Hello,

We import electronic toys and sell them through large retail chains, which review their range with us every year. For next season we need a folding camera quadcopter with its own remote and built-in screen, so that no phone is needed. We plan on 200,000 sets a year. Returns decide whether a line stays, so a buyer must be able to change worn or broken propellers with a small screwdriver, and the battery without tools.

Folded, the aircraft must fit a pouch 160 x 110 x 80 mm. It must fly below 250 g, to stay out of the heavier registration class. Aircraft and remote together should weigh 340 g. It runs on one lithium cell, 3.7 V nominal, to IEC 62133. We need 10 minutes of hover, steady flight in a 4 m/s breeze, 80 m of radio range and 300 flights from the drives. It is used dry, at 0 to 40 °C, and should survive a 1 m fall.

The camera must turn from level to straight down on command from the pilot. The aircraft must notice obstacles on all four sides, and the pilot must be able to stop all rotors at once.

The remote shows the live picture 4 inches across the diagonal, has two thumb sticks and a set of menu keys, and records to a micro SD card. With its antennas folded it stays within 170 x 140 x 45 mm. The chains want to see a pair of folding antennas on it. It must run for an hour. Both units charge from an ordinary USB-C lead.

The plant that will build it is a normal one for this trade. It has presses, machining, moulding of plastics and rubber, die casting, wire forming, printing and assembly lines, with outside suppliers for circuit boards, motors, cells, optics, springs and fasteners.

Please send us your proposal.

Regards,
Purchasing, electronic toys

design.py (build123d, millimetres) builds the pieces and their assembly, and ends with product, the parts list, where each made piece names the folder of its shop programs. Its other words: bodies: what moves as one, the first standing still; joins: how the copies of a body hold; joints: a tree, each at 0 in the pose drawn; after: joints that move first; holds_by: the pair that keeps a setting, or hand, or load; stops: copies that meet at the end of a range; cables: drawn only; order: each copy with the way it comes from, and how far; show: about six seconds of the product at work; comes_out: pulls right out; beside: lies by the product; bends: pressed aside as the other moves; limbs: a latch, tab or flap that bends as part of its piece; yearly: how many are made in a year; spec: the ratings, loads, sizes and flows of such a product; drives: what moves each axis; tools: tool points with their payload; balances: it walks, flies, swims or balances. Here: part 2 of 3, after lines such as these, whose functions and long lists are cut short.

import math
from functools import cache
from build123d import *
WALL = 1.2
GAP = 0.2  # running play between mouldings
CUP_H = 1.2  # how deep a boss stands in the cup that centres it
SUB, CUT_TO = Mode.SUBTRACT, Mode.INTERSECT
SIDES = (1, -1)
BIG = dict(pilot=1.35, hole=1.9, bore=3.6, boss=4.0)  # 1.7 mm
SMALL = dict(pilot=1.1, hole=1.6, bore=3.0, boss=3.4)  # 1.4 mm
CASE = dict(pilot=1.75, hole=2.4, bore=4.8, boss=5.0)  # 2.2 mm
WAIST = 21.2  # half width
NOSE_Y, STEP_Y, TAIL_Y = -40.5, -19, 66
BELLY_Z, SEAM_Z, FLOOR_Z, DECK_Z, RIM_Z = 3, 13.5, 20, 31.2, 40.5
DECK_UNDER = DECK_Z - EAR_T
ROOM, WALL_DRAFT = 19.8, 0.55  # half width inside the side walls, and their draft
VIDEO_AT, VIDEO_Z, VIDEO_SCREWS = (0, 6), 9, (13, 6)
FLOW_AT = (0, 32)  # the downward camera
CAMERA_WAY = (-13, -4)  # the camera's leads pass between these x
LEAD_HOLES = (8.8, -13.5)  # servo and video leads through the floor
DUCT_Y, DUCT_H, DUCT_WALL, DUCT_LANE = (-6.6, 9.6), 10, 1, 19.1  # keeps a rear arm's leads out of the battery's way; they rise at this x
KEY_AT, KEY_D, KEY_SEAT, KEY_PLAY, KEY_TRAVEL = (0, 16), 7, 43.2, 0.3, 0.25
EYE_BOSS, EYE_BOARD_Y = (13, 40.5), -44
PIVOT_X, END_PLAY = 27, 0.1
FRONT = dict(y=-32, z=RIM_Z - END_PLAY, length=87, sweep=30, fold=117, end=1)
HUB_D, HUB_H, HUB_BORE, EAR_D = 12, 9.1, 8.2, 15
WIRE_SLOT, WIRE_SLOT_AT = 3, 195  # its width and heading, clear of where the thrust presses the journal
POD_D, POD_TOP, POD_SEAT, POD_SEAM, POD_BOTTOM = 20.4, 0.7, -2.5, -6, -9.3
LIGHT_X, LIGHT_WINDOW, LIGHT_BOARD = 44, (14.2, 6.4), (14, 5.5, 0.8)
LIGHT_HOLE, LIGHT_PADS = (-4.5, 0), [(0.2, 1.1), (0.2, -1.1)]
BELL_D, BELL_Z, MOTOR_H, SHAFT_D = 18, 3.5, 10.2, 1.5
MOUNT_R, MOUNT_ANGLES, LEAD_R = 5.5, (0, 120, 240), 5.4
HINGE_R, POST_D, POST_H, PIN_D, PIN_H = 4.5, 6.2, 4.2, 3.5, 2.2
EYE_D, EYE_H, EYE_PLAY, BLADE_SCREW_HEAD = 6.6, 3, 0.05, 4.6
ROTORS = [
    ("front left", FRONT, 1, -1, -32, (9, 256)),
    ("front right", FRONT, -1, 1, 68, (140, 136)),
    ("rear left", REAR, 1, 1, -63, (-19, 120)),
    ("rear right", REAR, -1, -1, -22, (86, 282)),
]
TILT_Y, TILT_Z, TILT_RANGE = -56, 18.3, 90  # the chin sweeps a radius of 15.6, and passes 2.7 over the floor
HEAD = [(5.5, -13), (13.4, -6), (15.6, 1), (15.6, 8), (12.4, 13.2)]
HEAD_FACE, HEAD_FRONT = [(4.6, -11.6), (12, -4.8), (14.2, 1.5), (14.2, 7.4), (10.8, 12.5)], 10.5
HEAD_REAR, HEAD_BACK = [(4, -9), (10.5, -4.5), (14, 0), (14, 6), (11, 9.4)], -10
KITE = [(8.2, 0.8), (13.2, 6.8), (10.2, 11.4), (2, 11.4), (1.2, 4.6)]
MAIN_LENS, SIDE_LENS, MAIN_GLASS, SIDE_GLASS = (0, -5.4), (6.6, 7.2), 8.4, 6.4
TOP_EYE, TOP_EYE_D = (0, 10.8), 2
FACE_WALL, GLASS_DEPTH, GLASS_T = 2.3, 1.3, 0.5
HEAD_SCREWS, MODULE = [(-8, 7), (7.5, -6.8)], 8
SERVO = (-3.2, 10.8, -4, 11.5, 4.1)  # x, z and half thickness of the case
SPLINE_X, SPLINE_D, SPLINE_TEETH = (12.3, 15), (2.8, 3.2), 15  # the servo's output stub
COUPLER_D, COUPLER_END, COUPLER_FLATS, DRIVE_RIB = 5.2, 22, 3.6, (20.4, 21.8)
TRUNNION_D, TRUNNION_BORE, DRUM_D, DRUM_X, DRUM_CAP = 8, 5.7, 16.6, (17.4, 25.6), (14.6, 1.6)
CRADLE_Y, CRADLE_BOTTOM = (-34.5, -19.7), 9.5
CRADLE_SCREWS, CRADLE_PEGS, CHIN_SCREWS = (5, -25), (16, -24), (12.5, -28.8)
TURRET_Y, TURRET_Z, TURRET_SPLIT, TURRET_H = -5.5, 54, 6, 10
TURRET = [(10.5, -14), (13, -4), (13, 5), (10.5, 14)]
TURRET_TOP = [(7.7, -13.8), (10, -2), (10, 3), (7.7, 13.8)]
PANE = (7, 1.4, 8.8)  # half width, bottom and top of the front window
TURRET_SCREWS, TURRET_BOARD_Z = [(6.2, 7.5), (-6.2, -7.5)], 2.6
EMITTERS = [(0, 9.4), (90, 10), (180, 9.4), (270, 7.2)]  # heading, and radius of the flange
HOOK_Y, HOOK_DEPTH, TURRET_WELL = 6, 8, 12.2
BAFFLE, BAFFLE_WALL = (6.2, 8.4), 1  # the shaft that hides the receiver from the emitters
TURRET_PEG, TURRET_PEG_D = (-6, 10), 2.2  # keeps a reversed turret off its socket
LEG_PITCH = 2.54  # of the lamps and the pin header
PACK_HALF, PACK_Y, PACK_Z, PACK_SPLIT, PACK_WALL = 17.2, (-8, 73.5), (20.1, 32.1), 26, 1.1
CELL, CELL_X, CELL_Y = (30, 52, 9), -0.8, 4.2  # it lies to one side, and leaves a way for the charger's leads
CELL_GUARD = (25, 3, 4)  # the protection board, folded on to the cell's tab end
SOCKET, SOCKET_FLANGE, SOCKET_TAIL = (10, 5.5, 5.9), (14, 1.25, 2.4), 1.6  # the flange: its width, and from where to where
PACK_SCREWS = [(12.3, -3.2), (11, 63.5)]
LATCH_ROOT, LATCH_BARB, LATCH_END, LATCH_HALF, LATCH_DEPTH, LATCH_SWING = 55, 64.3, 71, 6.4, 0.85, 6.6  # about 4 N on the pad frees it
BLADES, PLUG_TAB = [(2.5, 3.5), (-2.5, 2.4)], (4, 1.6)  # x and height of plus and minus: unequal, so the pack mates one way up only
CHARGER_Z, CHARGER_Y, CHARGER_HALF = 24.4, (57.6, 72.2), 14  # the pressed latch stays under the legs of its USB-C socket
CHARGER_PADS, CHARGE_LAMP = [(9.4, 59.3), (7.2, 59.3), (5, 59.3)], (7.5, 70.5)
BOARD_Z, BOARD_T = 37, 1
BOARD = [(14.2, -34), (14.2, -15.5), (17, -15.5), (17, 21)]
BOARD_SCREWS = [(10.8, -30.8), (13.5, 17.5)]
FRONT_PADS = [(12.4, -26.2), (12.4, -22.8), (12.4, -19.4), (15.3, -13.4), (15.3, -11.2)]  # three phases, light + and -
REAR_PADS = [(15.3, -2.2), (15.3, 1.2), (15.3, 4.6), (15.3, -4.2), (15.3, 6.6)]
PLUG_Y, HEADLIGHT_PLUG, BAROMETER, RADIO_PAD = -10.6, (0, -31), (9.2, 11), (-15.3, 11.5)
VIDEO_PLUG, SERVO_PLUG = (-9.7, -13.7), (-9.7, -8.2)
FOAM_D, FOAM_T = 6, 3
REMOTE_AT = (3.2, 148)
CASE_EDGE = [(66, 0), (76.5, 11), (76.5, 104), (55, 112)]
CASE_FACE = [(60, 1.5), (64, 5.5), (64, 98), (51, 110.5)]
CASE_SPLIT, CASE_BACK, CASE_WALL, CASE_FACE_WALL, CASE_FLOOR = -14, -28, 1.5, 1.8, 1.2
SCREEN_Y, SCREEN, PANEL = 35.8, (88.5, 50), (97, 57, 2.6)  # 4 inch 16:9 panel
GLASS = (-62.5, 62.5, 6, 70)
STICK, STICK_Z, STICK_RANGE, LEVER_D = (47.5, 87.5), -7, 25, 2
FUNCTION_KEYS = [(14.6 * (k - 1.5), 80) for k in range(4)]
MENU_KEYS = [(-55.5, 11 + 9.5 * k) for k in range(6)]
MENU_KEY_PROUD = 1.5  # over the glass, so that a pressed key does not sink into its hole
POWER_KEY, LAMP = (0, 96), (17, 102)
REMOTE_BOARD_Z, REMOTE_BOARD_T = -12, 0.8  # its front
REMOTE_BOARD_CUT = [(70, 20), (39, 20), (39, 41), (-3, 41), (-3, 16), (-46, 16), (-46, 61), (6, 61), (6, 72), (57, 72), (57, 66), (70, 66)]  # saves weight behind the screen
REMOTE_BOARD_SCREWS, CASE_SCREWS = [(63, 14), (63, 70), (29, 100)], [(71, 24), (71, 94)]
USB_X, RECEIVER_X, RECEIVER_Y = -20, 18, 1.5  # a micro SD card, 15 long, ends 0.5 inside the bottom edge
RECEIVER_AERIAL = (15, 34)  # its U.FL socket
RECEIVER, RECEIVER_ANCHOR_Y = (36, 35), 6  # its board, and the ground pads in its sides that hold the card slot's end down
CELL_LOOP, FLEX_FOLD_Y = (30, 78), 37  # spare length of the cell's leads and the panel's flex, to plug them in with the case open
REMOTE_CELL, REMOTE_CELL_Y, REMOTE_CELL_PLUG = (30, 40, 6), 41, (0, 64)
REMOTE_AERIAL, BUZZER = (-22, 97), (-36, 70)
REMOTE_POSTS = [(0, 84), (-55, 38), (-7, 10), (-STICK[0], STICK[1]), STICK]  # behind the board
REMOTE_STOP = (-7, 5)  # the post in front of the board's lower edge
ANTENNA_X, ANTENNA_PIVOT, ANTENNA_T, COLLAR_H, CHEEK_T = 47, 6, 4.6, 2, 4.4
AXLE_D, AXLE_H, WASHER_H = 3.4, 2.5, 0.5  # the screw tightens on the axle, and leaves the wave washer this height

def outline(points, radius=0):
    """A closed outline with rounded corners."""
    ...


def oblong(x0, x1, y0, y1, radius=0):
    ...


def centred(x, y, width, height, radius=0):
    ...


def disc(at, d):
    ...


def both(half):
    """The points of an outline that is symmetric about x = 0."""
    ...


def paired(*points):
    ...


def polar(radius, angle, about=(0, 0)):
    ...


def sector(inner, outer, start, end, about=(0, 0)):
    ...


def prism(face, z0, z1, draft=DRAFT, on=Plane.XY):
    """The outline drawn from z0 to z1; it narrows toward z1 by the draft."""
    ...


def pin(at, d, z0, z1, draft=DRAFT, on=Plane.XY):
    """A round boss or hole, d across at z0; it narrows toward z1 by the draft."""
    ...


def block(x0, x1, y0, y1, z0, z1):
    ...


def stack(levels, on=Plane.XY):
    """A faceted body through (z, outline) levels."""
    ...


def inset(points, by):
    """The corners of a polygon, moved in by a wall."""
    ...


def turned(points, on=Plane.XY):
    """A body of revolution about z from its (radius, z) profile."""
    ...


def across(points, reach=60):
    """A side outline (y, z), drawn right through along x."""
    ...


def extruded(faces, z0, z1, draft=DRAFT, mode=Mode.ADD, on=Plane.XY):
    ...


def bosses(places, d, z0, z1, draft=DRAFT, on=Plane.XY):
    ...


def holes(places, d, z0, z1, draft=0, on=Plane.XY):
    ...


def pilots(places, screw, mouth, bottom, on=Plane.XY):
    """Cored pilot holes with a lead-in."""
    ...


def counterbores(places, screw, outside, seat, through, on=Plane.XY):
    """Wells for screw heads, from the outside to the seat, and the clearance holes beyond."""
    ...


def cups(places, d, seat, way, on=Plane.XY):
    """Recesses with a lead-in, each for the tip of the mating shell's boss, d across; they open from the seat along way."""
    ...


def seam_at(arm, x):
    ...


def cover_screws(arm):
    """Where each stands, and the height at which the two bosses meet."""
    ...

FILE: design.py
def screw(d, length, head_d, head_h, point=0.0):
    """A screw with a cross recess; the head bears on z = 0."""
    tip = [(0.1 * d, -length), (d / 2, point - length)] if point else [(d / 2 - 0.2, -length), (d / 2, 0.2 - length)]
    with BuildPart() as part:
        add(turned([(0, -length), *tip, (d / 2, 0), (head_d / 2, 0), (head_d / 2, 0.55 * head_h), (0.35 * head_d, head_h), (0, head_h)]))
        extruded([centred(0, 0, d, 0.25 * d), centred(0, 0, 0.25 * d, d)], head_h, 0.4 * head_h, 0, SUB)
    return part.part


def tapping_screw(d, length):
    return screw(d, length, 1.9 * d, 0.83 * d, 0.8 * d)


# ======== Camera: the head is drawn about its tilt axis and looks along -y


def head_body(side, wall=0.0, end=0.0):
    """One half of the head, or the room in it; side 1 is the front."""
    face, depth, knee = (HEAD_FACE, HEAD_FRONT, 6.5) if side > 0 else (HEAD_REAR, HEAD_BACK, -4.6)
    levels = [(0, inset(both(HEAD), wall)), (knee - side * 0.3 * wall, inset(both(HEAD), wall + 0.15)), (depth - side * end, inset(both(face), wall - 0.3 * end))]
    return stack([(h, outline(points, 2.2 - wall)) for h, points in levels], Plane.XZ)


def head_bore():
    return pin((0, 0), TRUNNION_BORE, -21, 21, 0, Plane.YZ)


def head_half(side, end):
    """The shell with its half of both collars and hollow trunnions."""
    add(head_body(side))
    for d, reach in ((11.6, DRUM_X[0] - GAP), (TRUNNION_D, DRUM_X[0] + 2)):
        add(pin((0, 0), d, -reach, reach, 0, Plane.YZ) & prism(oblong(-reach, reach, -8, 8), 0, side * 7, 1, Plane.XZ))
    add([head_body(side, WALL, end), head_bore()], mode=SUB)


def make_head_front():
    inner, on = HEAD_FRONT - FACE_WALL, Plane.XZ
    with BuildPart() as inside:
        bosses([*HEAD_SCREWS, polar(1.4, -48, HEAD_SCREWS[1])], SMALL["boss"] + 0.2, HEAD_FRONT, 0, on=on)
        extruded([centred(x, 7.5, 1.2, 12) for x in (-1, 7.5)], HEAD_FRONT, SERVO[4] + 0.05, on=on)
        # the square pocket that keeps the camera level, tied to the screw's boss
        extruded([centred(*MAIN_LENS, MODULE + 2.3, MODULE + 2.3, 0.8), centred(5.5, HEAD_SCREWS[1][1], 2, 1.4)], HEAD_FRONT, SERVO[4] + 0.5, on=on)
        add(head_body(1, WALL / 2, FACE_WALL - 0.3), mode=CUT_TO)
    with BuildPart() as front:
        head_half(1, FACE_WALL)
        add(inside.part)
        pilots(HEAD_SCREWS, SMALL, 0, 5.6, on)
        # two kite-shaped dummy eyes above, and the shield round the working lens below
        shield = both([(3.8, -10.9), (9.4, -5.2), (7.2, -0.8), (0.6, 2.9)])
        extruded([outline(shield, 0.5), *[outline([(side * x, z) for x, z in KITE], 1) for side in SIDES]], HEAD_FRONT, HEAD_FRONT - 0.7, 20, SUB, on)
        holes([MAIN_LENS], MAIN_GLASS + GAP, HEAD_FRONT, HEAD_FRONT - GLASS_DEPTH, on=on)
        holes(paired(SIDE_LENS), SIDE_GLASS + GAP, HEAD_FRONT, HEAD_FRONT - GLASS_DEPTH, on=on)
        holes([TOP_EYE], TOP_EYE_D, HEAD_FRONT, HEAD_FRONT - 0.7, 20, on)
        pocket = ((SERVO[4] + 0.5, 0.6), (SERVO[4] + 0.9, 0.12), (inner - 1.5, 0.1))
        add(stack([(depth, centred(*MAIN_LENS, MODULE + play, MODULE + play)) for depth, play in pocket], on), mode=SUB)
        holes([MAIN_LENS], 6.1, inner - 2, inner, on=on)
        holes([MAIN_LENS], 4.6, inner, HEAD_FRONT, on=on)
    return front.part


def make_head_back():
    on, (x0, x1, z0, z1, half) = Plane.XZ, SERVO
    with BuildPart() as inside:
        bosses(HEAD_SCREWS, SMALL["bore"] + 2.3, HEAD_BACK, 0, on=on)
        # ribs, notched to hold the servo
        extruded([centred(-1, 0, 1.35, 30), centred(7.5, 0, 1.35, 30), centred(0, 7, 34, 1.35), centred(-8, 11.5, 1.35, 7), centred(-8, -10, 1.35, 8)], HEAD_BACK, 0, on=on)
        add(head_body(-1, WALL / 2, WALL / 2), mode=CUT_TO)
        extruded(oblong(x0 - 0.12, x1 + 0.12, z0 - 0.12, z1 + 0.12), 0, -half, mode=SUB, on=on)
    # the ends of the ribs stand past the seam, and centre the front half
    with BuildPart() as tabs:
        extruded([centred(-1, -12, 1.1, 2.6), centred(-8, 11.6, 1.1, 2.6), centred(-8, -9.3, 1.1, 3), *[centred(*at, 2.6, 1.1) for at in paired((14.3, 7))]], 0, CUP_H, 0, on=on)
        add(stack([(depth, outline(inset(both(HEAD), WALL + play), 1)) for depth, play in ((0, 0.05), (CUP_H - 0.5, 0.07), (CUP_H, 0.4))], on), mode=CUT_TO)
    with BuildPart() as back:
        head_half(-1, WALL)
        add([inside.part, tabs.part])
        counterbores(HEAD_SCREWS, SMALL, HEAD_BACK, -WALL, 0, on)
    return back.part


def cradle_body(side, wall=0.0):
    """Box, struts and drums above (1) or below (-1) the tilt axis, or the room in them."""
    height = DECK_UNDER - TILT_Z if side > 0 else CRADLE_BOTTOM - TILT_Z
    y0, y1 = CRADLE_Y
    inside, outside = DRUM_X[0] + 0.15, DRUM_X[1] - DRUM_CAP[1] - 0.4
    plan = [(16.3, y0), (16.3, TILT_Y + 12), (inside, TILT_Y + 6), (inside, TILT_Y), (outside, TILT_Y), (outside, TILT_Y + 7), (WAIST, TILT_Y + 16), (WAIST, y1)]
    profile = [(TILT_Y - 1, -side * 5), (TILT_Y - 1, side * 5.8), (y0, height), (y1 + 5, height), (y1 + 5, -side * 5)]
    with BuildPart() as body:
        extruded(outline(inset(both(plan), wall)), 0, height)
        add(across(inset(profile, wall)), mode=CUT_TO)
        for s in SIDES:
            x0, x1, r = DRUM_X[0] + wall, DRUM_X[1] - wall, DRUM_D / 2 - wall
            step, cap = DRUM_X[1] - DRUM_CAP[1], DRUM_CAP[0] / 2
            end = [(r, step - 1), (r - 1.6, x1)] if wall else [(r, step - 0.3), (r - 0.3, step), (cap, step), (cap, x1 - 0.7), (cap - 0.7, x1)]
            drum = turned([(radius, s * x) for radius, x in [(0, x0), (r, x0), *end, (0, x1)]], Plane((0, TILT_Y, 0), x_dir=(0, 0, -side), z_dir=(1, 0, 0)))
            add(drum & prism(oblong(s * x0, s * x1, TILT_Y - 10, TILT_Y + 10), 0, side * 9))
    return body.part


def cradle_openings(side):
    """The trunnions' bearings, and the way of the leads into the body."""
    bearings = pin((TILT_Y, 0), TRUNNION_D + 0.3, -DRUM_X[0] - 2.3, DRUM_X[0] + 2.3, 0, Plane.YZ)
    return [bearings, prism(oblong(*CAMERA_WAY, CRADLE_Y[1] - 2, CRADLE_Y[1] + 1), 0, side * (1 if side > 0 else 6.8), 3)]


def cradle_half(side):
    add(cradle_body(side))
    add([cradle_body(side, WALL), *cradle_openings(side)], mode=SUB)
    # a rib in the left drum holds the flats of the servo's coupler
    add(prism(oblong(*DRIVE_RIB, TILT_Y - 8, TILT_Y + 5), side * 9, 0) & cradle_body(side, WALL / 2))
    extruded(centred(TILT_Y, 0, COUPLER_D + GAP, COUPLER_FLATS + 0.04), DRIVE_RIB[0] - 0.2, DRIVE_RIB[1] + 0.2, 0, SUB, Plane.YZ)


def make_camera_cradle():
    roof = DECK_UNDER - WALL - TILT_Z
    with BuildPart() as cradle:
        cradle_half(1)
        bosses(paired(CHIN_SCREWS), BIG["boss"] + 0.2, roof, 0)
        pilots(paired(CHIN_SCREWS), BIG, 0, 6.5)
        holes(paired(CRADLE_SCREWS), BIG["hole"], roof, roof + WALL)
        holes(paired(CRADLE_PEGS), 2.1, roof, roof + WALL)
    return cradle.part


def make_cradle_cover():
    bottom = CRADLE_BOTTOM - TILT_Z
    with BuildPart() as cover:
        cradle_half(-1)
        bosses(paired(CHIN_SCREWS), BIG["bore"] + 2.6, bottom + WALL, CUP_H)
        cups(paired(CHIN_SCREWS), BIG["boss"], 0, 1)
        counterbores(paired(CHIN_SCREWS), BIG, bottom, -WALL, 0)
    return cover.part


def make_servo_case():
    x0, x1, z0, z1, half = SERVO
    with BuildPart() as case:
        extruded(oblong(-half, half, z0, z1, 0.6), x0, x1, 0, on=Plane.YZ)
        bosses([(0, 0)], 7, x1, SPLINE_X[0], 0, Plane.YZ)
        holes([(0, 0)], SPLINE_D[1] + 0.1, x1 - 2, SPLINE_X[0], on=Plane.YZ)
    return case.part


def spline():
    """The teeth of the servo's output."""
    pitch = 360 / SPLINE_TEETH
    return outline([polar(d / 2, pitch * (k + part)) for k in range(SPLINE_TEETH) for part, d in zip((0, 0.3, 0.5, 0.8), sorted(SPLINE_D * 2))])


def make_servo_shaft():
    with BuildPart() as shaft:
        bosses([(0, 0)], SPLINE_D[1], SERVO[1] - 2, SPLINE_X[0], 0, Plane.YZ)
        extruded(spline(), *SPLINE_X, 0, on=Plane.YZ)
        holes([(0, 0)], 1.4, SPLINE_X[1], SERVO[1], on=Plane.YZ)
    return shaft.part


def make_servo_coupler():
    """Takes the place of the servo's horn: screwed on to the spline, it reaches through the left trunnion, and its flats stand in the cradle's rib."""
    mouth, on = SPLINE_X[0] + GAP, Plane.YZ
    with BuildPart() as coupler:
        bosses([(0, 0)], COUPLER_D, mouth, COUPLER_END, WALL_DRAFT, on)
        add([block(DRIVE_RIB[0] - 0.4, COUPLER_END, -3, 3, side * COUPLER_FLATS / 2, side * 3) for side in SIDES], mode=SUB)
        extruded(spline(), mouth, SPLINE_X[1], 0, SUB, on)
        holes([(0, 0)], SPLINE_D[1] + 0.2, mouth, mouth + 0.3, 45, on)
        holes([(0, 0)], SMALL["hole"] + 0.1, SPLINE_X[1], COUPLER_END, WALL_DRAFT, on)
    return coupler.part


def make_camera_module():  # 8 x 8 CMOS module, its lens at z = 0
    with BuildPart() as module:
        extruded(centred(0, 0, MODULE, MODULE), -3.9, -1.6, 0)
        bosses([(0, 0)], 6, -1.6, 0, 0)
        holes([(0, 0)], 3, 0, -0.5, 45)
    return module.part


def make_flow_camera():
    with BuildPart() as module:
        extruded(centred(0, 0, 8, 8), 0, 3.5, 0)
        bosses([(0, 0)], 6, 0, -1, 0)
        holes([(0, 0)], 3, -1, -0.5, 45)
    return module.part


def cover_glass(d):
    with BuildPart() as glass:
        bosses([(0, 0)], d, 0, GLASS_T, 0)
    return glass.part


def make_video_board():
    with BuildPart() as board:
        extruded(centred(0, 0, 31, 26, 1.5), 0, 0.8, 0)
        holes(paired((VIDEO_SCREWS[0], 0)), SMALL["hole"], 0, 0.8)
        extruded(centred(0, 1, 16, 13, 0.5), 0.8, 2.8, 0)
        # the socket of the downward camera's flex, and JST SH 4-way sockets for the nose camera and the main board
        extruded(centred(0, 11, 10, 3.5), 0.8, 2, 0)
        extruded([centred(x, -10.5, 6, 4.2) for x, _ in paired(LEAD_HOLES)], 0.8, 3.8, 0)
    return board.part


# ======== Turret: drawn about the middle of its underside


def turret_body(side, wall=0.0):
    plan, top = inset(both(TURRET), wall), inset(both(TURRET_TOP), 0.7 * wall)
    if side > 0:
        return stack([(z, outline(points, 1.7 - wall)) for z, points in ((TURRET_SPLIT, plan), (TURRET_SPLIT + 1.2 - 0.4 * wall, inset(plan, 0.05)), (TURRET_H - wall, top))])
    return prism(outline(plan, 1.7 - wall), TURRET_SPLIT, wall, 3)


def emitter_axes():
    return [(Plane((0, 0, TURRET_SPLIT), x_dir=(0, 0, 1), z_dir=(*polar(1, heading), 0)), radius) for heading, radius in EMITTERS]


def turret_openings():
    """Half-round seats for the three outer emitters, and the front window."""
    half, low, high = PANE
    window = [prism(oblong(-half, half, -16, -11.5), TURRET_SPLIT, z, 2) for z in (low, high)]
    return [*[pin((0, 0), 3.2, 9, 16, 0, on) for on, _ in emitter_axes()[:3]], *window]


def turret_half(side):
    add(turret_body(side))
    for on, _ in emitter_axes()[:3:2]:
        add(pin((0, 0), 5.6, 11.5, 14.3, 4, on) & block(-20, 20, -20, 20, TURRET_SPLIT, TURRET_SPLIT + side * 4))
    add([turret_body(side, WALL), *turret_openings()], mode=SUB)


def hook_windows():
    return [stack([(z, oblong(-w, w, side * y, side * (HOOK_Y + out))) for z, w, y, out in ((-HOOK_DEPTH - 0.6, 2.2, HOOK_Y, 0.9), (WALL + 0.1, 2.6, HOOK_Y - 0.115, 1.3))]) for side in SIDES]


def make_turret_base():
    barb = [(HOOK_Y - 1.25, 0.1), (HOOK_Y - 0.1, 0.1), (HOOK_Y, -HOOK_DEPTH + 0.04), (HOOK_Y + 0.55, -HOOK_DEPTH - 0.28), (HOOK_Y + 0.55, -HOOK_DEPTH - 0.7), (HOOK_Y - 0.2, -HOOK_DEPTH - 2), (HOOK_Y - 1, -HOOK_DEPTH - 2)]
    with BuildPart() as base:
        turret_half(-1)
        add(hook_windows(), mode=SUB)
        add([across([(side * y, z) for y, z in barb]) & prism(centred(0, 0, 4, 20), 0.1, -HOOK_DEPTH - 2) for side in SIDES])
        extruded(centred(0, 0, 10.8, 3), 0, WALL, 0, SUB)
        # four pointed guides centre it before its pins meet the socket, and take side blows off them
        x = TURRET_WELL / 2 - 0.1
        levels = [(0, 1.8, 0), (-HOOK_DEPTH, 1.6, 0.1), (-HOOK_DEPTH - 1.5, 1.05, 0.62)]
        add([stack([(z, centred(u * (x - back - thick / 2), v * 3.4, thick, 2.6 + z / 40)) for z, thick, back in levels]) for u in SIDES for v in SIDES])
        add(turned([(0, 0), (TURRET_PEG_D / 2, 0), (TURRET_PEG_D / 2 - 0.06, -4.8), (0.45, -6), (0, -6)], Plane((*TURRET_PEG, 0))))
        bosses(TURRET_SCREWS, SMALL["bore"] + 1.9, WALL, TURRET_BOARD_Z, 0)
        counterbores(TURRET_SCREWS, SMALL, 0, TURRET_BOARD_Z - WALL, TURRET_BOARD_Z)
    return base.part


def make_turret_cap():
    with BuildPart() as cap:
        turret_half(1)
        bosses(TURRET_SCREWS, SMALL["boss"] - 0.2, TURRET_H - WALL + 0.2, TURRET_BOARD_Z + 0.8)
        pilots(TURRET_SCREWS, SMALL, TURRET_BOARD_Z + 0.8, TURRET_H - WALL)
        # a black shaft stands on the board round the receiver, so that light reaches it through the dome only
        shaft = lambda foot, top: stack([(z, centred(0, 0, BAFFLE[0] + 2 * grow, BAFFLE[1] + 2 * grow, 1.1 + grow)) for z, grow in ((TURRET_BOARD_Z + 0.8, foot), (TURRET_H - WALL, top))])
        add(shaft(BAFFLE_WALL + 0.06, BAFFLE_WALL + 0.12))
        add(shaft(0.06, 0), mode=SUB)
        holes([(0, 0)], 5, TURRET_H - WALL, TURRET_H)
    return cap.part


def make_turret_dome():
    """Frosted inside, to scatter an echo from any side down on to the receiver."""
    with BuildPart() as dome:
        bosses([(0, 0)], 4.9, -WALL, 3.9, 1)
        fillet(dome.edges().sort_by(Axis.Z)[-1], 2.2)
        bosses([(0, 0)], BAFFLE[0] - GAP, -WALL - 1, -WALL, 0)
        holes([(0, 0)], 2.8, -WALL - 1, 2.3, 2)
    return dome.part


def make_turret_window():
    """Drawn lying, with its two lenses up."""
    half, low, high = PANE
    with BuildPart() as window:
        extruded(oblong(-half + 0.2, half - 0.2, low - TURRET_SPLIT, high - TURRET_SPLIT), 0, 1, 0)
        bosses([(0, 0.2), (0, -3)], 2.8, 1, 1.4, 40)
    return window.part


def make_turret_board():
    with BuildPart() as board:
        extruded(outline(both([(8.8, -11.5), (10.6, -4), (10.6, 5), (8.8, 11.5)])), 0, 0.8, 0)
        holes(TURRET_SCREWS, SMALL["hole"], 0, 0.8)
    return board.part


def lamp():
    """A 3 mm leaded lamp with its flange on z = 0."""
    bosses([(0, 0)], 3, 0, 5.2, 0)
    add(Solid.make_sphere(1.5).moved(Location((0, 0, 3.7))).fuse(pin((0, 0), 4, 0, 3.7, 0)), mode=CUT_TO)
    bosses([(0, 0)], 3.8, 0, 1, 0)


def make_emitter():
    """Its legs are bent down to the board."""
    drop = TURRET_SPLIT - TURRET_BOARD_Z - 0.8
    with BuildPart() as emitter:
        lamp()
        add([leg for y in (-LEG_PITCH / 2, LEG_PITCH / 2) for leg in (block(-0.25, 0.25, y - 0.25, y + 0.25, -1.5, 0), block(-drop, 0.25, y - 0.25, y + 0.25, -1.5, -1))])
    return emitter.part


def make_infrared_receiver():  # IRM-H638T, 5 x 4 x 4
    with BuildPart() as receiver:
        extruded(centred(0, 0, 4, 5), 0, 2.4, 0)
        bosses([(0, 0)], 3.6, 2.4, 4, 25)
    return receiver.part


HEADER_PINS = [(LEG_PITCH * (k - 1.5), 0) for k in range(4)]


def make_turret_header():
    with BuildPart() as header:
        extruded(centred(0, 0, 10.2, 2.5), 0, -2.5, 0)
        extruded([centred(*at, 0.64, 0.64) for at in HEADER_PINS], -2.5, -15, 0)
    return header.part


def make_turret_socket():
    with BuildPart() as socket:
        extruded(centred(0, 0, 10.6, 2.5), 0, 8.5, 0)
        extruded([centred(*at, 0.68, 0.68) for at in HEADER_PINS], 8.5, 2, 0, SUB)
    return socket.part


# ======== Battery


def pack_plan(by=0.0):
    return inset(both([(PACK_HALF - 0.8, PACK_Y[0]), (PACK_HALF, PACK_Y[0] + 2), (PACK_HALF, TAIL_Y + 0.2), (21, TAIL_Y + 0.2), (21, PACK_Y[1] - 2.5), (18.5, PACK_Y[1])]), by)


def pack_body(side, wall=0.0):
    """The tray (-1) or the lid (1), or the room in it; the lid's end rises to close the tail."""
    half = prism(outline(pack_plan(wall)), PACK_SPLIT, PACK_Z[side > 0] - side * wall)
    if side < 0:
        return half
    levels = [(PACK_Z[1] - 3, 20.5, 0.4), (PACK_Z[1] - wall / 2, 20.2, 0.6), (37.6 - wall, 13.8, 3.6)]
    return half.fuse(stack([(z, outline(inset(both([(w, TAIL_Y + 0.25 + (z - levels[0][0]) / 70), (w, PACK_Y[1] - 2.4 - cut / 3), (w - 2, PACK_Y[1] - cut)]), wall))) for z, w, cut in levels])).clean()


def pack_openings():
    """For the power socket, for a USB-C plug's 8.25 x 2.4 tongue shell, and for the light of the charge lamp."""
    end = (-PACK_Y[1] - 1, -PACK_Y[1] + 1.6, 0, Plane.XZ)
    socket = prism(centred(0, PACK_SPLIT, SOCKET[0] + 0.1, SOCKET[2] + 0.1), 1 - PACK_Y[0], -PACK_Y[0] - PACK_WALL - 0.12, 0, Plane.XZ)
    return [socket, prism(centred(0, CHARGER_Z + 2.4, 9.4, 3.7, 0.9), *end), pin((CHARGE_LAMP[0], PACK_SPLIT), 1.6, *end)]


def pack_half(side):
    """The shell with its half of the socket's seat: a groove for each end of the flange, which takes the push of plugging in as well as the pull, and a rib under the body."""
    floor, front = PACK_Z[side > 0] - side * PACK_WALL, PACK_Y[0] + PACK_WALL
    reach, back = SOCKET_FLANGE[0] / 2 + 0.2, PACK_Y[0] + SOCKET_FLANGE[2] + 0.05
    groove = [(reach, front - 0.5), (reach + 1.2, front - 0.5), (reach + 1.2, back + 1.4), (SOCKET[0] / 2 + 0.1, back + 1.4), (SOCKET[0] / 2 + 0.1, back), (reach, back)]
    add(pack_body(side))
    add([pack_body(side, PACK_WALL), *pack_openings()], mode=SUB)
    extruded([outline([(s * x, y) for x, y in groove]) for s in SIDES], floor, PACK_SPLIT, WALL_DRAFT)
    extruded(oblong(-WALL / 2, WALL / 2, front - 0.5, PACK_Y[0] + SOCKET[1]), floor, PACK_SPLIT + side * (SOCKET[2] + 0.1) / 2, 0)


def make_battery_tray():
    low, floor, (front, rear) = PACK_Z[0], PACK_Z[0] + PACK_WALL, PACK_SCREWS
    with BuildPart() as tray:
        pack_half(-1)
        # the latch: a tongue cut free in the floor, with a barb and a finger pad
        extruded(outline(both([(LATCH_HALF, LATCH_END), (LATCH_HALF, LATCH_ROOT), (LATCH_HALF + 1, LATCH_ROOT), (LATCH_HALF + 1, LATCH_END + 1)])), low, floor, 0, SUB)
        add(across([(LATCH_BARB - 3, low), (LATCH_BARB - 0.6, low - LATCH_DEPTH), (LATCH_BARB, low - LATCH_DEPTH), (LATCH_BARB, low)], LATCH_HALF))
        extruded([centred(0, LATCH_END - y, 2 * LATCH_HALF, 1) for y in (0.5, 2.5)], low, low - 1.2, 0)
        # stops at both ends of the cell; the front one passes under its protection board
        extruded([centred(side * 12.2, CELL_Y + CELL[1] + 0.7, 8.8, 1) for side in SIDES], floor, floor + 3, 0)
        extruded(centred(0, CELL_Y - 0.7, 2 * PACK_HALF - PACK_WALL, 1), floor, floor + 2.3, 0)
        # the front bosses centre the lid's; the rear ones carry the charger, between two fences that centre the lid's end
        bosses(paired(front), SMALL["bore"] + 2.4, floor, PACK_SPLIT + CUP_H)
        cups(paired(front), SMALL["boss"], PACK_SPLIT, 1)
        counterbores(paired(front), SMALL, low, PACK_SPLIT - WALL, PACK_SPLIT)
        bosses(paired(rear), SMALL["bore"] + 2.1, floor, CHARGER_Z)
        counterbores(paired(rear), SMALL, low, CHARGER_Z - WALL, CHARGER_Z)
        wall, top = PACK_HALF - PACK_WALL, PACK_SPLIT + CUP_H
        fence = [(rear[0] + 2, floor), (wall + 0.5, floor), (wall + 0.5, PACK_SPLIT), (wall - 0.06, PACK_SPLIT), (wall - 0.08, top - 0.5), (wall - 0.5, top),
                 (CHARGER_HALF + 0.6, top), (CHARGER_HALF + 0.1, CHARGER_Z), (rear[0] + 2, CHARGER_Z)]
        add([prism(outline([(side * x, z) for x, z in fence]), -rear[1] - 1, -rear[1] + 1, 0, Plane.XZ) & prism(centred(0, rear[1], 40, 1.15), floor, top, WALL_DRAFT) for side in SIDES])
    return tray.part


def make_battery_lid():
    ceiling = PACK_Z[1] - PACK_WALL
    with BuildPart() as lid:
        pack_half(1)
        # bosses; the rear ones hold the charger down
        for at, tip in zip(PACK_SCREWS, (PACK_SPLIT, CHARGER_Z + 0.8)):
            bosses(paired(at), SMALL["boss"] + 0.1, ceiling, tip)
            pilots(paired(at), SMALL, tip, ceiling)
    return lid.part


def pouch_cell(width, length, height):
    with BuildPart() as cell:
        Box(width, length, height, align=(Align.CENTER, Align.CENTER, Align.MIN))
        fillet(cell.edges(), 1.5)
    return cell.part


def make_flight_cell():
    """Both tabs, the protection board and all five leads are at its front end."""
    width, depth, height = CELL_GUARD
    with BuildPart() as cell:
        add(pouch_cell(*CELL))
        extruded(centred(0, CELL[2] / 2, width, height, 0.5), CELL[1] / 2, CELL[1] / 2 + depth, 0, on=Plane.XZ)
    return cell.part


def make_charger_board():
    with BuildPart() as board:
        extruded(oblong(-CHARGER_HALF, CHARGER_HALF, *CHARGER_Y), 0, 0.8, 0)
        holes(paired(PACK_SCREWS[1]), SMALL["hole"], 0, 0.8)
    return board.part


def make_battery_socket():
    with BuildPart() as socket:
        extruded([oblong(-width / 2, width / 2, y0, y1) for width, y0, y1 in ((SOCKET[0], 0, SOCKET[1]), SOCKET_FLANGE)], -SOCKET[2] / 2, SOCKET[2] / 2, 0)
        extruded([oblong(x - 0.3, x + 0.3, SOCKET[1], SOCKET[1] + SOCKET_TAIL) for x, _ in BLADES], -1.2, 1.2, 0)
        add([block(x - 0.42, x + 0.42, 0, 5, -height / 2 - 0.05, height / 2 + 0.05) for x, height in BLADES], mode=SUB)
    return socket.part


def make_battery_plug():
    """Hangs under the main board; its tab stands in the floor."""
    reach, level = PACK_Y[0] - PLUG_Y, PACK_SPLIT - BOARD_Z
    with BuildPart() as plug:
        add(block(-5, 5, -reach, reach, level - 3, 0))
        add([block(x - 0.4, x + 0.4, reach, reach + 4.5, level - height / 2, level + height / 2) for x, height in BLADES])
        extruded(centred(0, 0, *PLUG_TAB), level - 3, FLOOR_Z - WALL - BOARD_Z, 0)
    return plug.part

# ======== Main board and what stands on it


def make_main_board():
    with BuildPart() as board:
        extruded(outline(both(BOARD), 1), 0, BOARD_T, 0)
        holes(paired(*BOARD_SCREWS), SMALL["hole"], 0, BOARD_T)
    return board.part


def lead_plug(ways):
    """JST SH, 1 mm pitch: an upright socket with its keyed plug in it."""
    with BuildPart() as plug:
        extruded(centred(0, 0, ways + 2, 2.9), 0, 4.25, 0)
        extruded(centred(0, 0, ways + 1, 2.2), 4.25, 5.2, 0)
    return plug.part


def make_switch_body():
    with BuildPart() as body:
        extruded(centred(0, 0, 4.2, 3.2), 0, 1.6, 0)
        holes([(0, 0)], 1.9, 1.6, 1 - KEY_TRAVEL)
    return body.part


def make_switch_plunger():
    with BuildPart() as plunger:
        bosses([(0, 0)], 1.8, 1, 2.5, 0)
    return plunger.part


def make_barometer():
    with BuildPart() as sensor:
        extruded(centred(0, 0, 2, 2.5), 0, 1, 0)
    return sensor.part


def make_barometer_foam():
    """Open-cell, with no adhesive: it sticks in its cup in the top shell, which presses it over the sensor."""
    with BuildPart() as foam:
        bosses([(0, 0)], FOAM_D, 0, FOAM_T, 0)
    return foam.part


# ======== Remote


def case_body(side, wall=0.0):
    """The front (1) or back (-1) shell, or the room in it."""
    edge = both(CASE_EDGE)
    if side > 0:
        levels = [(CASE_SPLIT, inset(edge, wall)), (-7 - 0.45 * wall, inset(edge, wall + 0.08)), (-wall * CASE_FACE_WALL / CASE_WALL, inset(both(CASE_FACE), 0.6 * wall))]
    else:
        levels = [(CASE_SPLIT, inset(edge, wall)), (CASE_BACK + 5 + 0.4 * wall, inset(edge, wall + 0.12)), (CASE_BACK + wall * CASE_FLOOR / CASE_WALL, inset(edge, 5 + 0.4 * wall))]
    return stack([(z, outline(points, 3.2 - wall)) for z, points in levels])


def case_rim(by):
    return outline(inset(both(CASE_EDGE), by), 3.2 - by)


def mount_notches():
    return [block(x - 3.05, x + 3.05, CASE_EDGE[-1][1] - 4, CASE_EDGE[-1][1] + 1, CASE_SPLIT - 2.55, CASE_SPLIT + 2.55) for x in (-ANTENNA_X, ANTENNA_X)]


def port_notches():
    """In the bottom edge: room for a USB-C plug's 12.35 x 6.5 grip, and the micro SD slot."""
    return [prism(oblong(x - w, x + w, -1, 3), CASE_SPLIT, REMOTE_BOARD_Z + height, 3) for x, w, height in ((USB_X, 6.7, 5), (RECEIVER_X, 6.5, 3.7))]


def stick_domes():
    return [Solid.make_sphere(10.8, Plane((*at, STICK_Z)), 0, 90) for at in paired(STICK)]


def key_holes():
    faces = [centred(*at, 8.5, 6.5, 2.2) for at in FUNCTION_KEYS]
    return [prism(face, 0, -CASE_FACE_WALL, 0) for face in faces] + [pin(at, d, 0, -CASE_FACE_WALL, 0) for at, d in [(POWER_KEY, 10.5), (LAMP, 3.2), *[(at, 5.5) for at in MENU_KEYS]]]


def make_remote_front():
    inner = -CASE_FACE_WALL
    with BuildPart() as inside:
        bosses(paired(*CASE_SCREWS), CASE["boss"] + 0.3, 0, CASE_SPLIT)
        bosses(paired(*REMOTE_BOARD_SCREWS), BIG["boss"] + 0.2, 0, REMOTE_BOARD_Z)
        bosses([REMOTE_STOP], 2.8, 0, REMOTE_BOARD_Z)
        add(case_body(1, CASE_WALL - 0.3), mode=CUT_TO)
    with BuildPart() as front:
        add(case_body(1))
        add([case_body(1, CASE_WALL), prism(case_rim(0.7), CASE_SPLIT, CASE_SPLIT + 1.5, 0), *mount_notches(), *port_notches()], mode=SUB)
        add(inside.part)
        pilots(paired(*CASE_SCREWS), CASE, CASE_SPLIT, CASE_SPLIT + 7.3)
        pilots(paired(*REMOTE_BOARD_SCREWS), BIG, REMOTE_BOARD_Z, REMOTE_BOARD_Z + 6)
        # recess of the glass, window of the screen, and the ribs round the panel
        extruded(oblong(*GLASS, 2), 0, -1, 0, SUB)
        extruded(centred(0, SCREEN_Y, SCREEN[0] + 0.6, SCREEN[1] + 0.6), 0, inner, 0, SUB)
        ribs = [centred(side * (PANEL[0] / 2 + 0.8), SCREEN_Y, WALL, 40) for side in SIDES] + [centred(x, SCREEN_Y + side * (PANEL[1] / 2 + 0.8), 14, WALL) for side in SIDES for x in (-36, 36)]
        extruded(ribs, inner, inner - PANEL[2], 0)
        # each stick: a sunken well with a raised ring, and a rounded square gate
        for at in paired(STICK):
            on = Plane((*at, 0))
            add(turned([(0, 0.1), (15.8, 0.1), (14.7, -1), (0, -1)], on), mode=SUB)
            ring = outline([(8, -1), (13.8, -1), (12.6, 1.8), (10.4, 2), (8, 0.2)])
            ring = ring.fillet_2d(1.5, [v for v in ring.vertices() if v.Y > 1])
            add(Solid.revolve(ring.moved(Plane.XZ.location), 360, Axis.Z).moved(on.location))
            extruded(centred(*at, 17, 17, 5.5), 2.5, inner, 2, SUB)
        add([*stick_domes(), *key_holes()], mode=SUB)
    return front.part


def make_remote_back():
    floor = CASE_BACK + CASE_FLOOR
    with BuildPart() as lip:
        extruded(case_rim(0.8), CASE_SPLIT, CASE_SPLIT + 1.3, 0)
        extruded(case_rim(CASE_WALL), CASE_SPLIT, CASE_SPLIT + 1.3, 0, SUB)
    with BuildPart() as back:
        add([case_body(-1), lip.part])
        add([case_body(-1, CASE_WALL), *mount_notches()], mode=SUB)
        bosses(paired(*CASE_SCREWS), CASE["bore"] + 4.4, CASE_BACK + 4, CASE_SPLIT)
        add([pin(at, CASE["bore"] + 4.4, CASE_BACK + 4, floor - 0.3, 0) & case_body(-1, 0.9) for at in paired(*CASE_SCREWS)])
        counterbores(paired(*CASE_SCREWS), CASE, CASE_BACK, CASE_SPLIT - CASE_WALL, CASE_SPLIT)
        # posts behind the board, and the cell's fence, whose long sides stiffen the floor
        bosses(REMOTE_POSTS, 2.8, floor, REMOTE_BOARD_Z - REMOTE_BOARD_T)
        extruded([centred(side * (REMOTE_CELL[0] / 2 + 0.8), REMOTE_CELL_Y, WALL, 66) for side in SIDES] + [centred(0, REMOTE_CELL_Y - REMOTE_CELL[1] / 2 - 0.8, 26, WALL)], floor, floor + 3, 0)
        holes([BUZZER, *[polar(3.6, 60 * k, BUZZER) for k in range(6)]], 1.6, CASE_BACK, floor)
    return back.part


def make_screen_glass():
    with BuildPart() as glass:
        extruded(outline(inset([(GLASS[0], GLASS[2]), (GLASS[1], GLASS[2]), (GLASS[1], GLASS[3]), (GLASS[0], GLASS[3])], 0.15), 1.9), 0, 1, 0)
        holes(MENU_KEYS, 5.5, 0, 1)
    return glass.part


def make_screen():
    with BuildPart() as panel:
        extruded(centred(0, 0, *PANEL[:2]), 0, -PANEL[2], 0)
    return panel.part


def keys(places, width, height, radius, proud):
    """Silicone keys on a mat that lies on the board; each stands on a thin flared skirt over its switch."""
    shoulder = -CASE_FACE_WALL - 0.1 - REMOTE_BOARD_Z
    shape = lambda at, grow: centred(*at, width + grow, height + grow, radius + grow / 2) if radius else disc(at, width + grow)
    tiers = lambda *levels: [stack([(z, shape(at, grow)) for z, grow in levels]) for at in places]
    add(tiers((1, 4.2), (2.7, 1.6), (shoulder, 1.4)) + tiers((shoulder, 0), (proud - REMOTE_BOARD_Z, -0.15)))
    add(tiers((0, 3.2), (1, 3.1), (2.25, 1.15)), mode=SUB)


def make_function_keys():
    with BuildPart() as mat:
        extruded(outline(both([(28.5, 74.5), (28.5, 85.5), (7.5, 85.5), (7.5, 103.5)]), 1.5), 0, 1, 0)
        keys(FUNCTION_KEYS, 8, 6, 2, 1)
        keys([POWER_KEY], 10, 10, 0, 1.2)
    return mat.part


def make_menu_keys():
    with BuildPart() as mat:
        extruded(centred(MENU_KEYS[0][0], (MENU_KEYS[0][1] + MENU_KEYS[-1][1]) / 2, 10.2, 58.5, 1.5), 0, 1, 0)
        keys(MENU_KEYS, 5, 5, 0, MENU_KEY_PROUD)
    return mat.part


def make_stick_base():  # drawn about the stick's pivot
    slope = math.radians(STICK_RANGE)
    with BuildPart() as base:
        extruded(centred(0, 0, 12, 12, 1), REMOTE_BOARD_Z - STICK_Z, 2.5, 0)
        add(pin((0, 0), 8.6, -3.2, 2, 0), mode=SUB)
        holes([(0, 0)], 2 * (1 / math.cos(slope) + 2.5 * math.tan(slope)), 2.5, 1.9, STICK_RANGE)
        holes([(0, 0)], 1.06, -5.5, 5.5, on=Plane.YZ)
    return base.part


def make_stick_yoke():
    with BuildPart() as yoke:
        bosses([(0, 0)], 1, -5.45, 5.45, 0, Plane.YZ)
        bosses([(0, 0)], 5.4, -0.8, 0.8, 0)
        holes([(0, 0)], 3.66, -0.8, 0.8)
        holes([(0, 0)], 0.86, -3, 3, on=Plane.XZ)
    return yoke.part


def make_stick_lever():
    with BuildPart() as lever:
        Sphere(1.8)
        bosses([(0, 0)], 0.8, -2.6, 2.6, 0, Plane.XZ)
        add(turned([(0, 0), (LEVER_D / 2, 0), (LEVER_D / 2, 9.7), (LEVER_D / 2 - 0.3, 10), (0, 10)]))
    return lever.part


def make_stick_cap():
    """A dome that closes the gate, and a stub for the thumb."""
    with BuildPart() as cap:
        with BuildSketch(Plane.XZ):
            add(sector(9.5, 10.5, 22, 90))
            add(outline([(0, 7), (2.4, 7), (2.5, 10), (3.25, 9.9), (3.2, 13), (2.7, 13.5), (1.8, 13.5), (1.3, 13.1), (0, 13.1)]))
        revolve(axis=Axis.Z)
        holes([(0, 0)], LEVER_D - 0.08, 7, 10)
    return cap.part


def make_antenna_mount():
    """Its neck is trapped between the shells; y = 0 is their top edge, z = 0 their seam."""
    with BuildPart() as mount:
        for side in SIDES:
            collar = turned([(0, 0), (6.5, 0), (6.5, 0.6), (6.1, 1), (5.5, 1), (5.5, COLLAR_H - 0.4), (5.1, COLLAR_H), (0, COLLAR_H)], Plane(origin=(0, 0, 0), x_dir=(0, 0, -side), z_dir=(0, 1, 0)))
            add(collar & prism(oblong(-7, 7, 0, COLLAR_H), 0, side * 7))
        add([block(-3, 3, -CASE_WALL - 0.1, 0.1, -2.5, 2.5), block(-4.5, 4.5, -CASE_WALL - 1.5, -CASE_WALL - 0.1, -2.5, 2.5)])
        extruded(outline([(-3.8, 1), (4.6, 1), (4.6, 3), (11.5, 3), (11.5, 8.5), (10, 10.6), (-3, 10.6), (-3.8, 9.6)], 0.6), 0, -CHEEK_T)
        extruded(oblong(3, 9.6, 4.5, 8.9, 1), -CHEEK_T, -1.5, 2, SUB)
        bosses([(0, ANTENNA_PIVOT)], AXLE_D, 0, AXLE_H)
        pilots([(0, ANTENNA_PIVOT)], BIG, AXLE_H, -CHEEK_T)
    return mount.part


def antenna(top_line, groove):
    """A dummy, as on such remotes: the aerial is a wire in the case. Drawn about its hinge, folded;
    the tip rests on the case, and the heel meets the collar when it is raised."""
    r = ANTENNA_PIVOT - COLLAR_H
    with BuildPart() as bar:
        extruded(outline([(0, 0.2 - r), (50, 0.2 - r), (51, -ANTENNA_PIVOT), (54, -ANTENNA_PIVOT), *top_line, (-r, r - 0.2), (-r, 0), (0, 0)]), 0, ANTENNA_T)
        bosses([(0, 0)], 2 * r - 0.3, 0, ANTENNA_T)
        extruded(groove, 0, ANTENNA_T - 1.4, 2, SUB)
        holes([(0, 0)], 5.8, ANTENNA_T, AXLE_H - WASHER_H)
        holes([(0, 0)], AXLE_D + GAP, 0, AXLE_H - WASHER_H)
    return bar.part


def make_left_antenna():
    return antenna([(54, 3.6), (46, 3.6), (40.5, 6.6), (10, 6.6), (6.5, 3.8)], outline([(6, -2.4), (52.5, -2.4), (52.5, 2.2), (45.5, 2.2), (40, 5.2), (10.5, 5.2), (6, 1.8)]))


def make_right_antenna():
    return antenna([(54, 0.8), (6, 0.8), (3, 3.8)], oblong(13, 52.5, -2.5, -0.5))


def make_wave_washer():  # drawn flat, at its fitted height
    with BuildPart() as washer:
        add(turned([(1.75, 0), (2.7, 0), (2.7, WASHER_H), (1.75, WASHER_H)]))
    return washer.part


def make_remote_board():
    with BuildPart() as board:
        extruded(outline(both([(63, 2.2), (66.5, 6), (66.5, 75), (56, 84), (56, 106)])), 0, REMOTE_BOARD_T, 0)
        extruded(outline(REMOTE_BOARD_CUT, 1.5), 0, REMOTE_BOARD_T, 0, SUB)
        holes(paired(*REMOTE_BOARD_SCREWS), BIG["hole"], 0, REMOTE_BOARD_T)
    return board.part


def make_video_receiver():  # with its card slot toward -y
    with BuildPart() as module:
        extruded(centred(0, 20, *RECEIVER), 0, 1, 0)
        extruded(centred(0, 29, 20, 14, 0.5), 1, 3, 0)
        extruded(centred(0, 9.5, 14.5, 14), 1, 2.9, 0)
        add(block(-5.6, 5.6, 2.5, 14, 1.4, 2.4), mode=SUB)
        bosses([RECEIVER_AERIAL], 2.6, 1, 3.4, 0)
    return module.part


def make_remote_lamp():
    """On a spacer that stands on the board."""
    with BuildPart() as led:
        lamp()
        bosses([(0, 0)], 4, 0, REMOTE_BOARD_Z + 4.4, 0)
    return led.part


# ======== Where things stand

FLIP = Rot(180, 0, 0)
CAMERA = Pos(0, TILT_Y, TILT_Z)
FORWARD = Plane.XZ.location  # turns +z toward the nose
TURRET_AT = Pos(0, TURRET_Y, TURRET_Z)
KEY = Pos(*KEY_AT, KEY_SEAT - KEY_PLAY)
REMOTE = Pos(*REMOTE_AT, 0) * FORWARD
BOARD_TOP = BOARD_Z + BOARD_T
STICKS = [REMOTE * Pos(side * STICK[0], STICK[1], STICK_Z) for side in (-1, 1)]
MOUNTS = [REMOTE * Pos(side * ANTENNA_X, CASE_EDGE[-1][1], CASE_SPLIT) * Rot(0, 90 + 90 * side, 0) for side in (-1, 1)]
HINGES = [mount * Pos(0, ANTENNA_PIVOT, 0) for mount in MOUNTS]
EYE_BOARDS = [Pos(side * (EYE_BOSS[0] - LIGHT_HOLE[0]), EYE_BOARD_Y, EYE_BOSS[1]) * Rot(-90, 0, 90 - 90 * side) for side in SIDES]


class Corner:
    """One arm with its motor and propeller."""

    def __init__(self, number, name, arm, side, sense, carrier, blades):
        self.number, self.name, self.arm, self.side, self.sense = number, name, arm, side, sense
        self.title, self.hand = name.capitalize(), side * arm["end"]
        self.heading = 90 - side * (90 + arm["end"] * arm["sweep"])
        self.place = Pos(side * PIVOT_X, arm["y"], arm["z"]) * Rot(0, 0, self.heading)
        self.motor = self.place * Pos(arm["length"], 0, POD_SEAT)
        self.rotor = self.motor * Rot(0, 0, carrier - self.heading)
        self.carrier = self.rotor * Pos(0, 0, MOTOR_H)
        self.posts = [self.carrier * Rot(0, 0, 180 * k) * Pos(HINGE_R, 0, POST_H) for k in (0, 1)]
        self.swing = [(heading - carrier - 180 * k + 180) % 360 - 180 for k, heading in enumerate(blades)]
        self.blades = [post * Pos(0, 0, EYE_PLAY) * Rot(0, 0, swing) for post, swing in zip(self.posts, self.swing)]
        slope = math.degrees(math.atan(seam_at(arm, LIGHT_X + 1) - seam_at(arm, LIGHT_X)))
        self.lens = self.place * Pos(LIGHT_X, 0, seam_at(arm, LIGHT_X)) * Rot(0, -slope, 0)
        self.leaf = Pos(side * PIVOT_X, arm["y"], arm["z"] - HUB_H - END_PLAY) * Rot(0, 0, 90 - 90 * side)
        self.cover_screws = [self.place * Pos(x, self.hand * y, z - WALL) * FLIP for (x, y), z in cover_screws(arm)]
        self.motor_screws = [self.motor * Pos(*polar(MOUNT_R, a), -WALL) * FLIP for a in MOUNT_ANGLES]
        self.blade_names = [f"Blade {'A' if sense > 0 else 'B'}-{(1 if arm is FRONT else 3) + k}" for k in (0, 1)]
        # the blades flung out, and laid back along the arm for folding
        self.spread = {f"{name} blade {k + 1}": -swing for k, swing in enumerate(self.swing)}
        self.stowed = {f"{name} rotor": sense * ((self.heading + self.hand * 70 - carrier + 180) % 360 - 180),
                       **{f"{name} blade {k + 1}": self.hand * angle - swing for k, (angle, swing) in enumerate(zip((119, -61), self.swing))}}

    def copies(self, piece, each=1):
        return [f"{piece}-{each * (self.number - 1) + k + 1}" for k in range(each)]


CORNERS = [Corner(k + 1, *row) for k, row in enumerate(ROTORS)]
FRONT_CORNERS, REAR_CORNERS = CORNERS[:2], CORNERS[2:]


def spot(place, x=0, y=0, z=0):
    return [round(v, 3) for v in (place * Pos(x, y, z)).position]


def way(place, x, y, z):
    return [round(b - a, 4) for a, b in zip(place.position, (place * Pos(x, y, z)).position)]


def many(piece, count):
    return [f"{piece}-{k + 1}" for k in range(count)]


def lead(d, colour, *corners):
    """A wire through (body, point) corners, each bent at over three diameters."""
    points = [Vector(point) for _, point in corners]
    runs = [(b - a).normalized() for a, b in zip(points, points[1:])]
    through = [(corners[0][0], points[0], runs[0])]
    for (body, _), point, before, after in zip(corners[1:], points[1:], runs, runs[1:]):
        reach = 3.3 * d * math.tan(math.radians(before.get_angle(after)) / 2)
        through += [(body, point - before * reach, before), (body, point + after * reach, after)] if reach > 0.2 else [(body, point, (before + after).normalized())]
    through.append((corners[-1][0], points[-1], runs[-1]))
    return {"d": d, "finish": f"{colour} plastic", "through": [[body, [round(v, 3) for v in point], [round(v, 4) for v in run]] for body, point, run in through]}


def on(body, *points):
    return [(body, point) for point in points]


def arm_leads(c):
    """Three phases and the light's pair: along the channel, up through the journal and on to the main board."""
    leads, length, z, s = [], c.arm["length"], c.arm["z"], c.side
    pads = FRONT_PADS if c.arm is FRONT else REAR_PADS
    for k, (offset, colour, (x, y)) in enumerate(zip((-0.85, 0, 0.85, 1.6 * c.hand, -1.6 * c.hand), ("black", "white", "red", "red", "black"), pads)):
        at = lambda u, v, w: spot(c.place, u, c.hand * v, w)
        if k < 3:
            start = [at(length - LEAD_R, offset, POD_SEAT + 3), at(length - LEAD_R, offset, -5.1), at(length - 13, offset, -5.1), at(LIGHT_X + 12, offset, -3.2)]
        else:
            start = [spot(c.lens, LIGHT_PADS[0][0], c.hand * math.copysign(LIGHT_PADS[0][1], offset), 1 + LIGHT_BOARD[2]), at(LIGHT_X, offset, -3.2)]
        inside = [*start, at(36, offset, -3.2), at(21, offset + 2.3, -3.8), at(13, offset + 2.3, -3.8), at(7.5, offset, -3.8), at(0, offset, -3.8)]
        # the phases leave the socket's slot side by side, and the light's pair under them
        aside, over = (-c.hand * offset, 4.9) if k < 3 else (-0.68 * c.hand * offset, 4.2)
        slot = Pos(s * PIVOT_X, c.arm["y"], z + over) * Rot(0, 0, 90 + s * (c.arm["end"] * WIRE_SLOT_AT - 90))
        mouth = spot(slot, 10.8 + 0.9 * c.hand * aside, aside)
        if c.arm is FRONT:
            level = 45.3 + 0.9 * k if k < 3 else 43.7 + 0.7 * (k - 3)
            outside = [(s * x, mouth[1] + (1.5 if k < 3 else 6), level), (s * x, y, level), (s * x, y, BOARD_TOP)]
        else:
            level = 16.1 + 0.36 * (y - REAR_PADS[1][1])
            outside = [(s * 18.2, 38, level), (s * DUCT_LANE, y, level), (s * DUCT_LANE, y, 31.6), (s * x, y, 35.7), (s * x, y, BOARD_TOP)]
        leads.append(lead(0.8 if k < 3 else 0.6, colour, *on(f"{c.name} arm", *inside), *on("frame", spot(slot, 0, aside), mouth, *outside)))
    return leads


def camera_lead(lane, height, head, tail):
    """Laid in the open halves: out through the right trunnion, along the strut, and through the cradle into the body. Lane 0 is the inner one."""
    z, low, out = TILT_Z + height, tail[0][2], 0.8 * lane
    strut = [(-20.4 - out, TILT_Y - out, z), (-20.4 - out, TILT_Y + 7, z), (-18.3 - out, TILT_Y + 16, z), (-18.3 - out, -29, low), (-18.3 - out, tail[0][1], low)]
    return [*on("camera", *head), *on("frame", *strut, *tail)]


def body_leads():
    leads, (lx, ly), socket_y, plug_top = [], LEAD_HOLES, VIDEO_AT[1] - 10.5, BOARD_TOP + 5.2
    # the servo's and the video board's leads rise through the floor, and reach round the main board's edge to their plugs on top of it
    for k, colour in enumerate(("black", "red", "white")):
        height, x, y, pin_x = 0.65 * (k - 1), -lx + 1 + k, SERVO_PLUG[1] + 0.7 * (k - 1), SERVO_PLUG[0] + k - 1
        low, level = SEAM_Z + 1.8 + height, 45.4 + 0.7 * k
        tail = [(x, -24, low), (x, ly + 1, low), (x, ly + 1, 26), (-14, y - 3, 30), (-18.4, y - 3, 34), (-18.4, y, level), (pin_x, y, level), (pin_x, SERVO_PLUG[1], plug_top)]
        leads.append(lead(0.6, colour, *camera_lead(0, height, [(SERVO[0], TILT_Y, TILT_Z + height)], tail)))
    for k, colour in enumerate(("red", "black", "white", "yellow")):
        x, y, riser, pin_x = lx + 1.5 - k, -16.6, -16.3 - 0.7 * k, VIDEO_PLUG[0] + k - 1.5
        low, level = 32.3 - 0.7 * k, 45.4 + 0.7 * k
        leads.append(lead(0.6, colour, *on("frame", (x, socket_y, VIDEO_Z + 3.8), (x, socket_y, 15.2), (x, ly, 15.2), (x, ly, 22), (x, y + 0.6, low), (riser, y, low),
                                           (riser, y, level), (pin_x, VIDEO_PLUG[1], level), (pin_x, VIDEO_PLUG[1], plug_top))))
    # the nose camera's four leads lie in a loop in the belly, and are plugged in while it is held ajar
    for k, colour in enumerate(("red", "black", "white", "green")):
        height, pin_x, back = 0.7 * (k - 1.5), -lx + k - 1.5, TILT_Y - SERVO[4] - 0.2
        start, low = TILT_Z + MAIN_LENS[1] - 1.5 + height, SEAM_Z - 0.6 + height
        head = [(-2.8, back, start), (-2.8, TILT_Y - 1.2, start), (-5.5, TILT_Y - 1.2, start), (-11.5, TILT_Y - 0.8, TILT_Z + height)]
        tail = [(-11, -23.2, low), (-11, -15.8, low), (4, -15.8, low), (4, -11.5, low), (pin_x, -11.5, low), (pin_x, socket_y - 2.1, VIDEO_Z + 2.3)]
        leads.append(lead(0.5, colour, *camera_lead(1, height, head, tail)))
    leads.append(lead(0.3, "orange", *on("frame", (*FLOW_AT, 7.7), (*FLOW_AT, VIDEO_Z + 1.4), (0, VIDEO_AT[1] + 12.75, VIDEO_Z + 1.4))))
    for place, side in zip(EYE_BOARDS, SIDES):
        for k, (pad, colour) in enumerate(zip(LIGHT_PADS, ("red", "black"))):
            x, y, z = spot(place, *pad, LIGHT_BOARD[2])
            pin_x, level = side * (0.5 + k), 47.6 - k
            leads.append(lead(0.6, colour, *on("frame", (x, y, z), (x, -39.8, z), (6 * side, HEADLIGHT_PLUG[1], level), (pin_x, HEADLIGHT_PLUG[1], level), (pin_x, HEADLIGHT_PLUG[1], plug_top))))
    # aerials: 31 mm of wire, a quarter wave
    leads.append(lead(0.6, "grey", *on("frame", (*RADIO_PAD, BOARD_TOP), (*RADIO_PAD, 41), (RADIO_PAD[0], RADIO_PAD[1] + 29, 39.5))))
    leads.append(lead(0.6, "grey", *on("frame", (7.5, 16, VIDEO_Z + 0.8), (7.5, 16, 12.5), (7.5, 45, 12.5))))
    # inside the battery: from the protection board to the socket's tails, and along the cell's side to the charger
    guard, tail_y, beside = CELL_Y - CELL_GUARD[1], PACK_Y[0] + SOCKET[1] + SOCKET_TAIL / 2, (CELL_X + CELL[0] / 2 + PACK_HALF - PACK_WALL) / 2
    for (x, _), side, colour in zip(BLADES, SIDES, ("red", "black")):
        leads.append(lead(1.6, colour, *on("battery", (side * 11, guard - 0.4, PACK_SPLIT), (x + side * 0.3, tail_y, PACK_SPLIT))))
    for k, ((x, y), colour) in enumerate(zip(CHARGER_PADS, ("black", "white", "red"))):
        low, high, row = PACK_SPLIT - 1.2 + 0.9 * k, PACK_SPLIT + 2 + 0.9 * k, guard + CELL_GUARD[1] / 2
        leads.append(lead(0.8, colour, *on("battery", (CELL_X + CELL_GUARD[0] / 2, row, low), (beside, row, low), (beside, y, high), (x, y, high), (x, y, CHARGER_Z + 0.8))))
    # inside the remote
    local = lambda *points: on("frame", *[spot(REMOTE, *point) for point in points])
    socket, cell = REMOTE_BOARD_Z - REMOTE_BOARD_T - 5.2, CASE_BACK + CASE_FLOOR + REMOTE_CELL[2] / 2
    for x, colour in ((1, "red"), (0, "black"), (-1, "white")):
        out, up, plug_y, level = CELL_LOOP[0] - x, CELL_LOOP[1] - x, REMOTE_CELL_PLUG[1], socket - 3.7 + 0.9 * x
        leads.append(lead(0.8, colour, *local((x, REMOTE_CELL_Y + REMOTE_CELL[1] / 2, cell), (x, up, cell), (out, up, cell), (out, plug_y, level), (x, plug_y, level), (x, plug_y, socket))))
    flex = [(12, -CASE_FACE_WALL - PANEL[2]), (12, -6), (FLEX_FOLD_Y, -6), (FLEX_FOLD_Y, -8.2), (RECEIVER_Y + 19, -8.2), (RECEIVER_Y + 19, REMOTE_BOARD_Z + 1)]
    leads.append(lead(0.3, "orange", *local(*[(RECEIVER_X, y, z) for y, z in flex])))
    leads.append(lead(0.6, "grey", *local((*REMOTE_AERIAL, REMOTE_BOARD_Z), (*REMOTE_AERIAL, -9), (REMOTE_AERIAL[0], 106.5, -9), (REMOTE_AERIAL[0] - 19, 106.5, -9))))
    # the video aerial: coax from the receiver to the top of the case, where its last 31 mm are bared and taped to the wall, clear of panel and board
    x, y = RECEIVER_X + RECEIVER_AERIAL[0], RECEIVER_Y + RECEIVER_AERIAL[1]
    leads.append(lead(0.8, "black", *local((x, y + 1.3, REMOTE_BOARD_Z + 2.6), (x, 70, REMOTE_BOARD_Z + 2.6), (x, 109.3, -6), (x - 34, 109.3, -6))))
    return leads
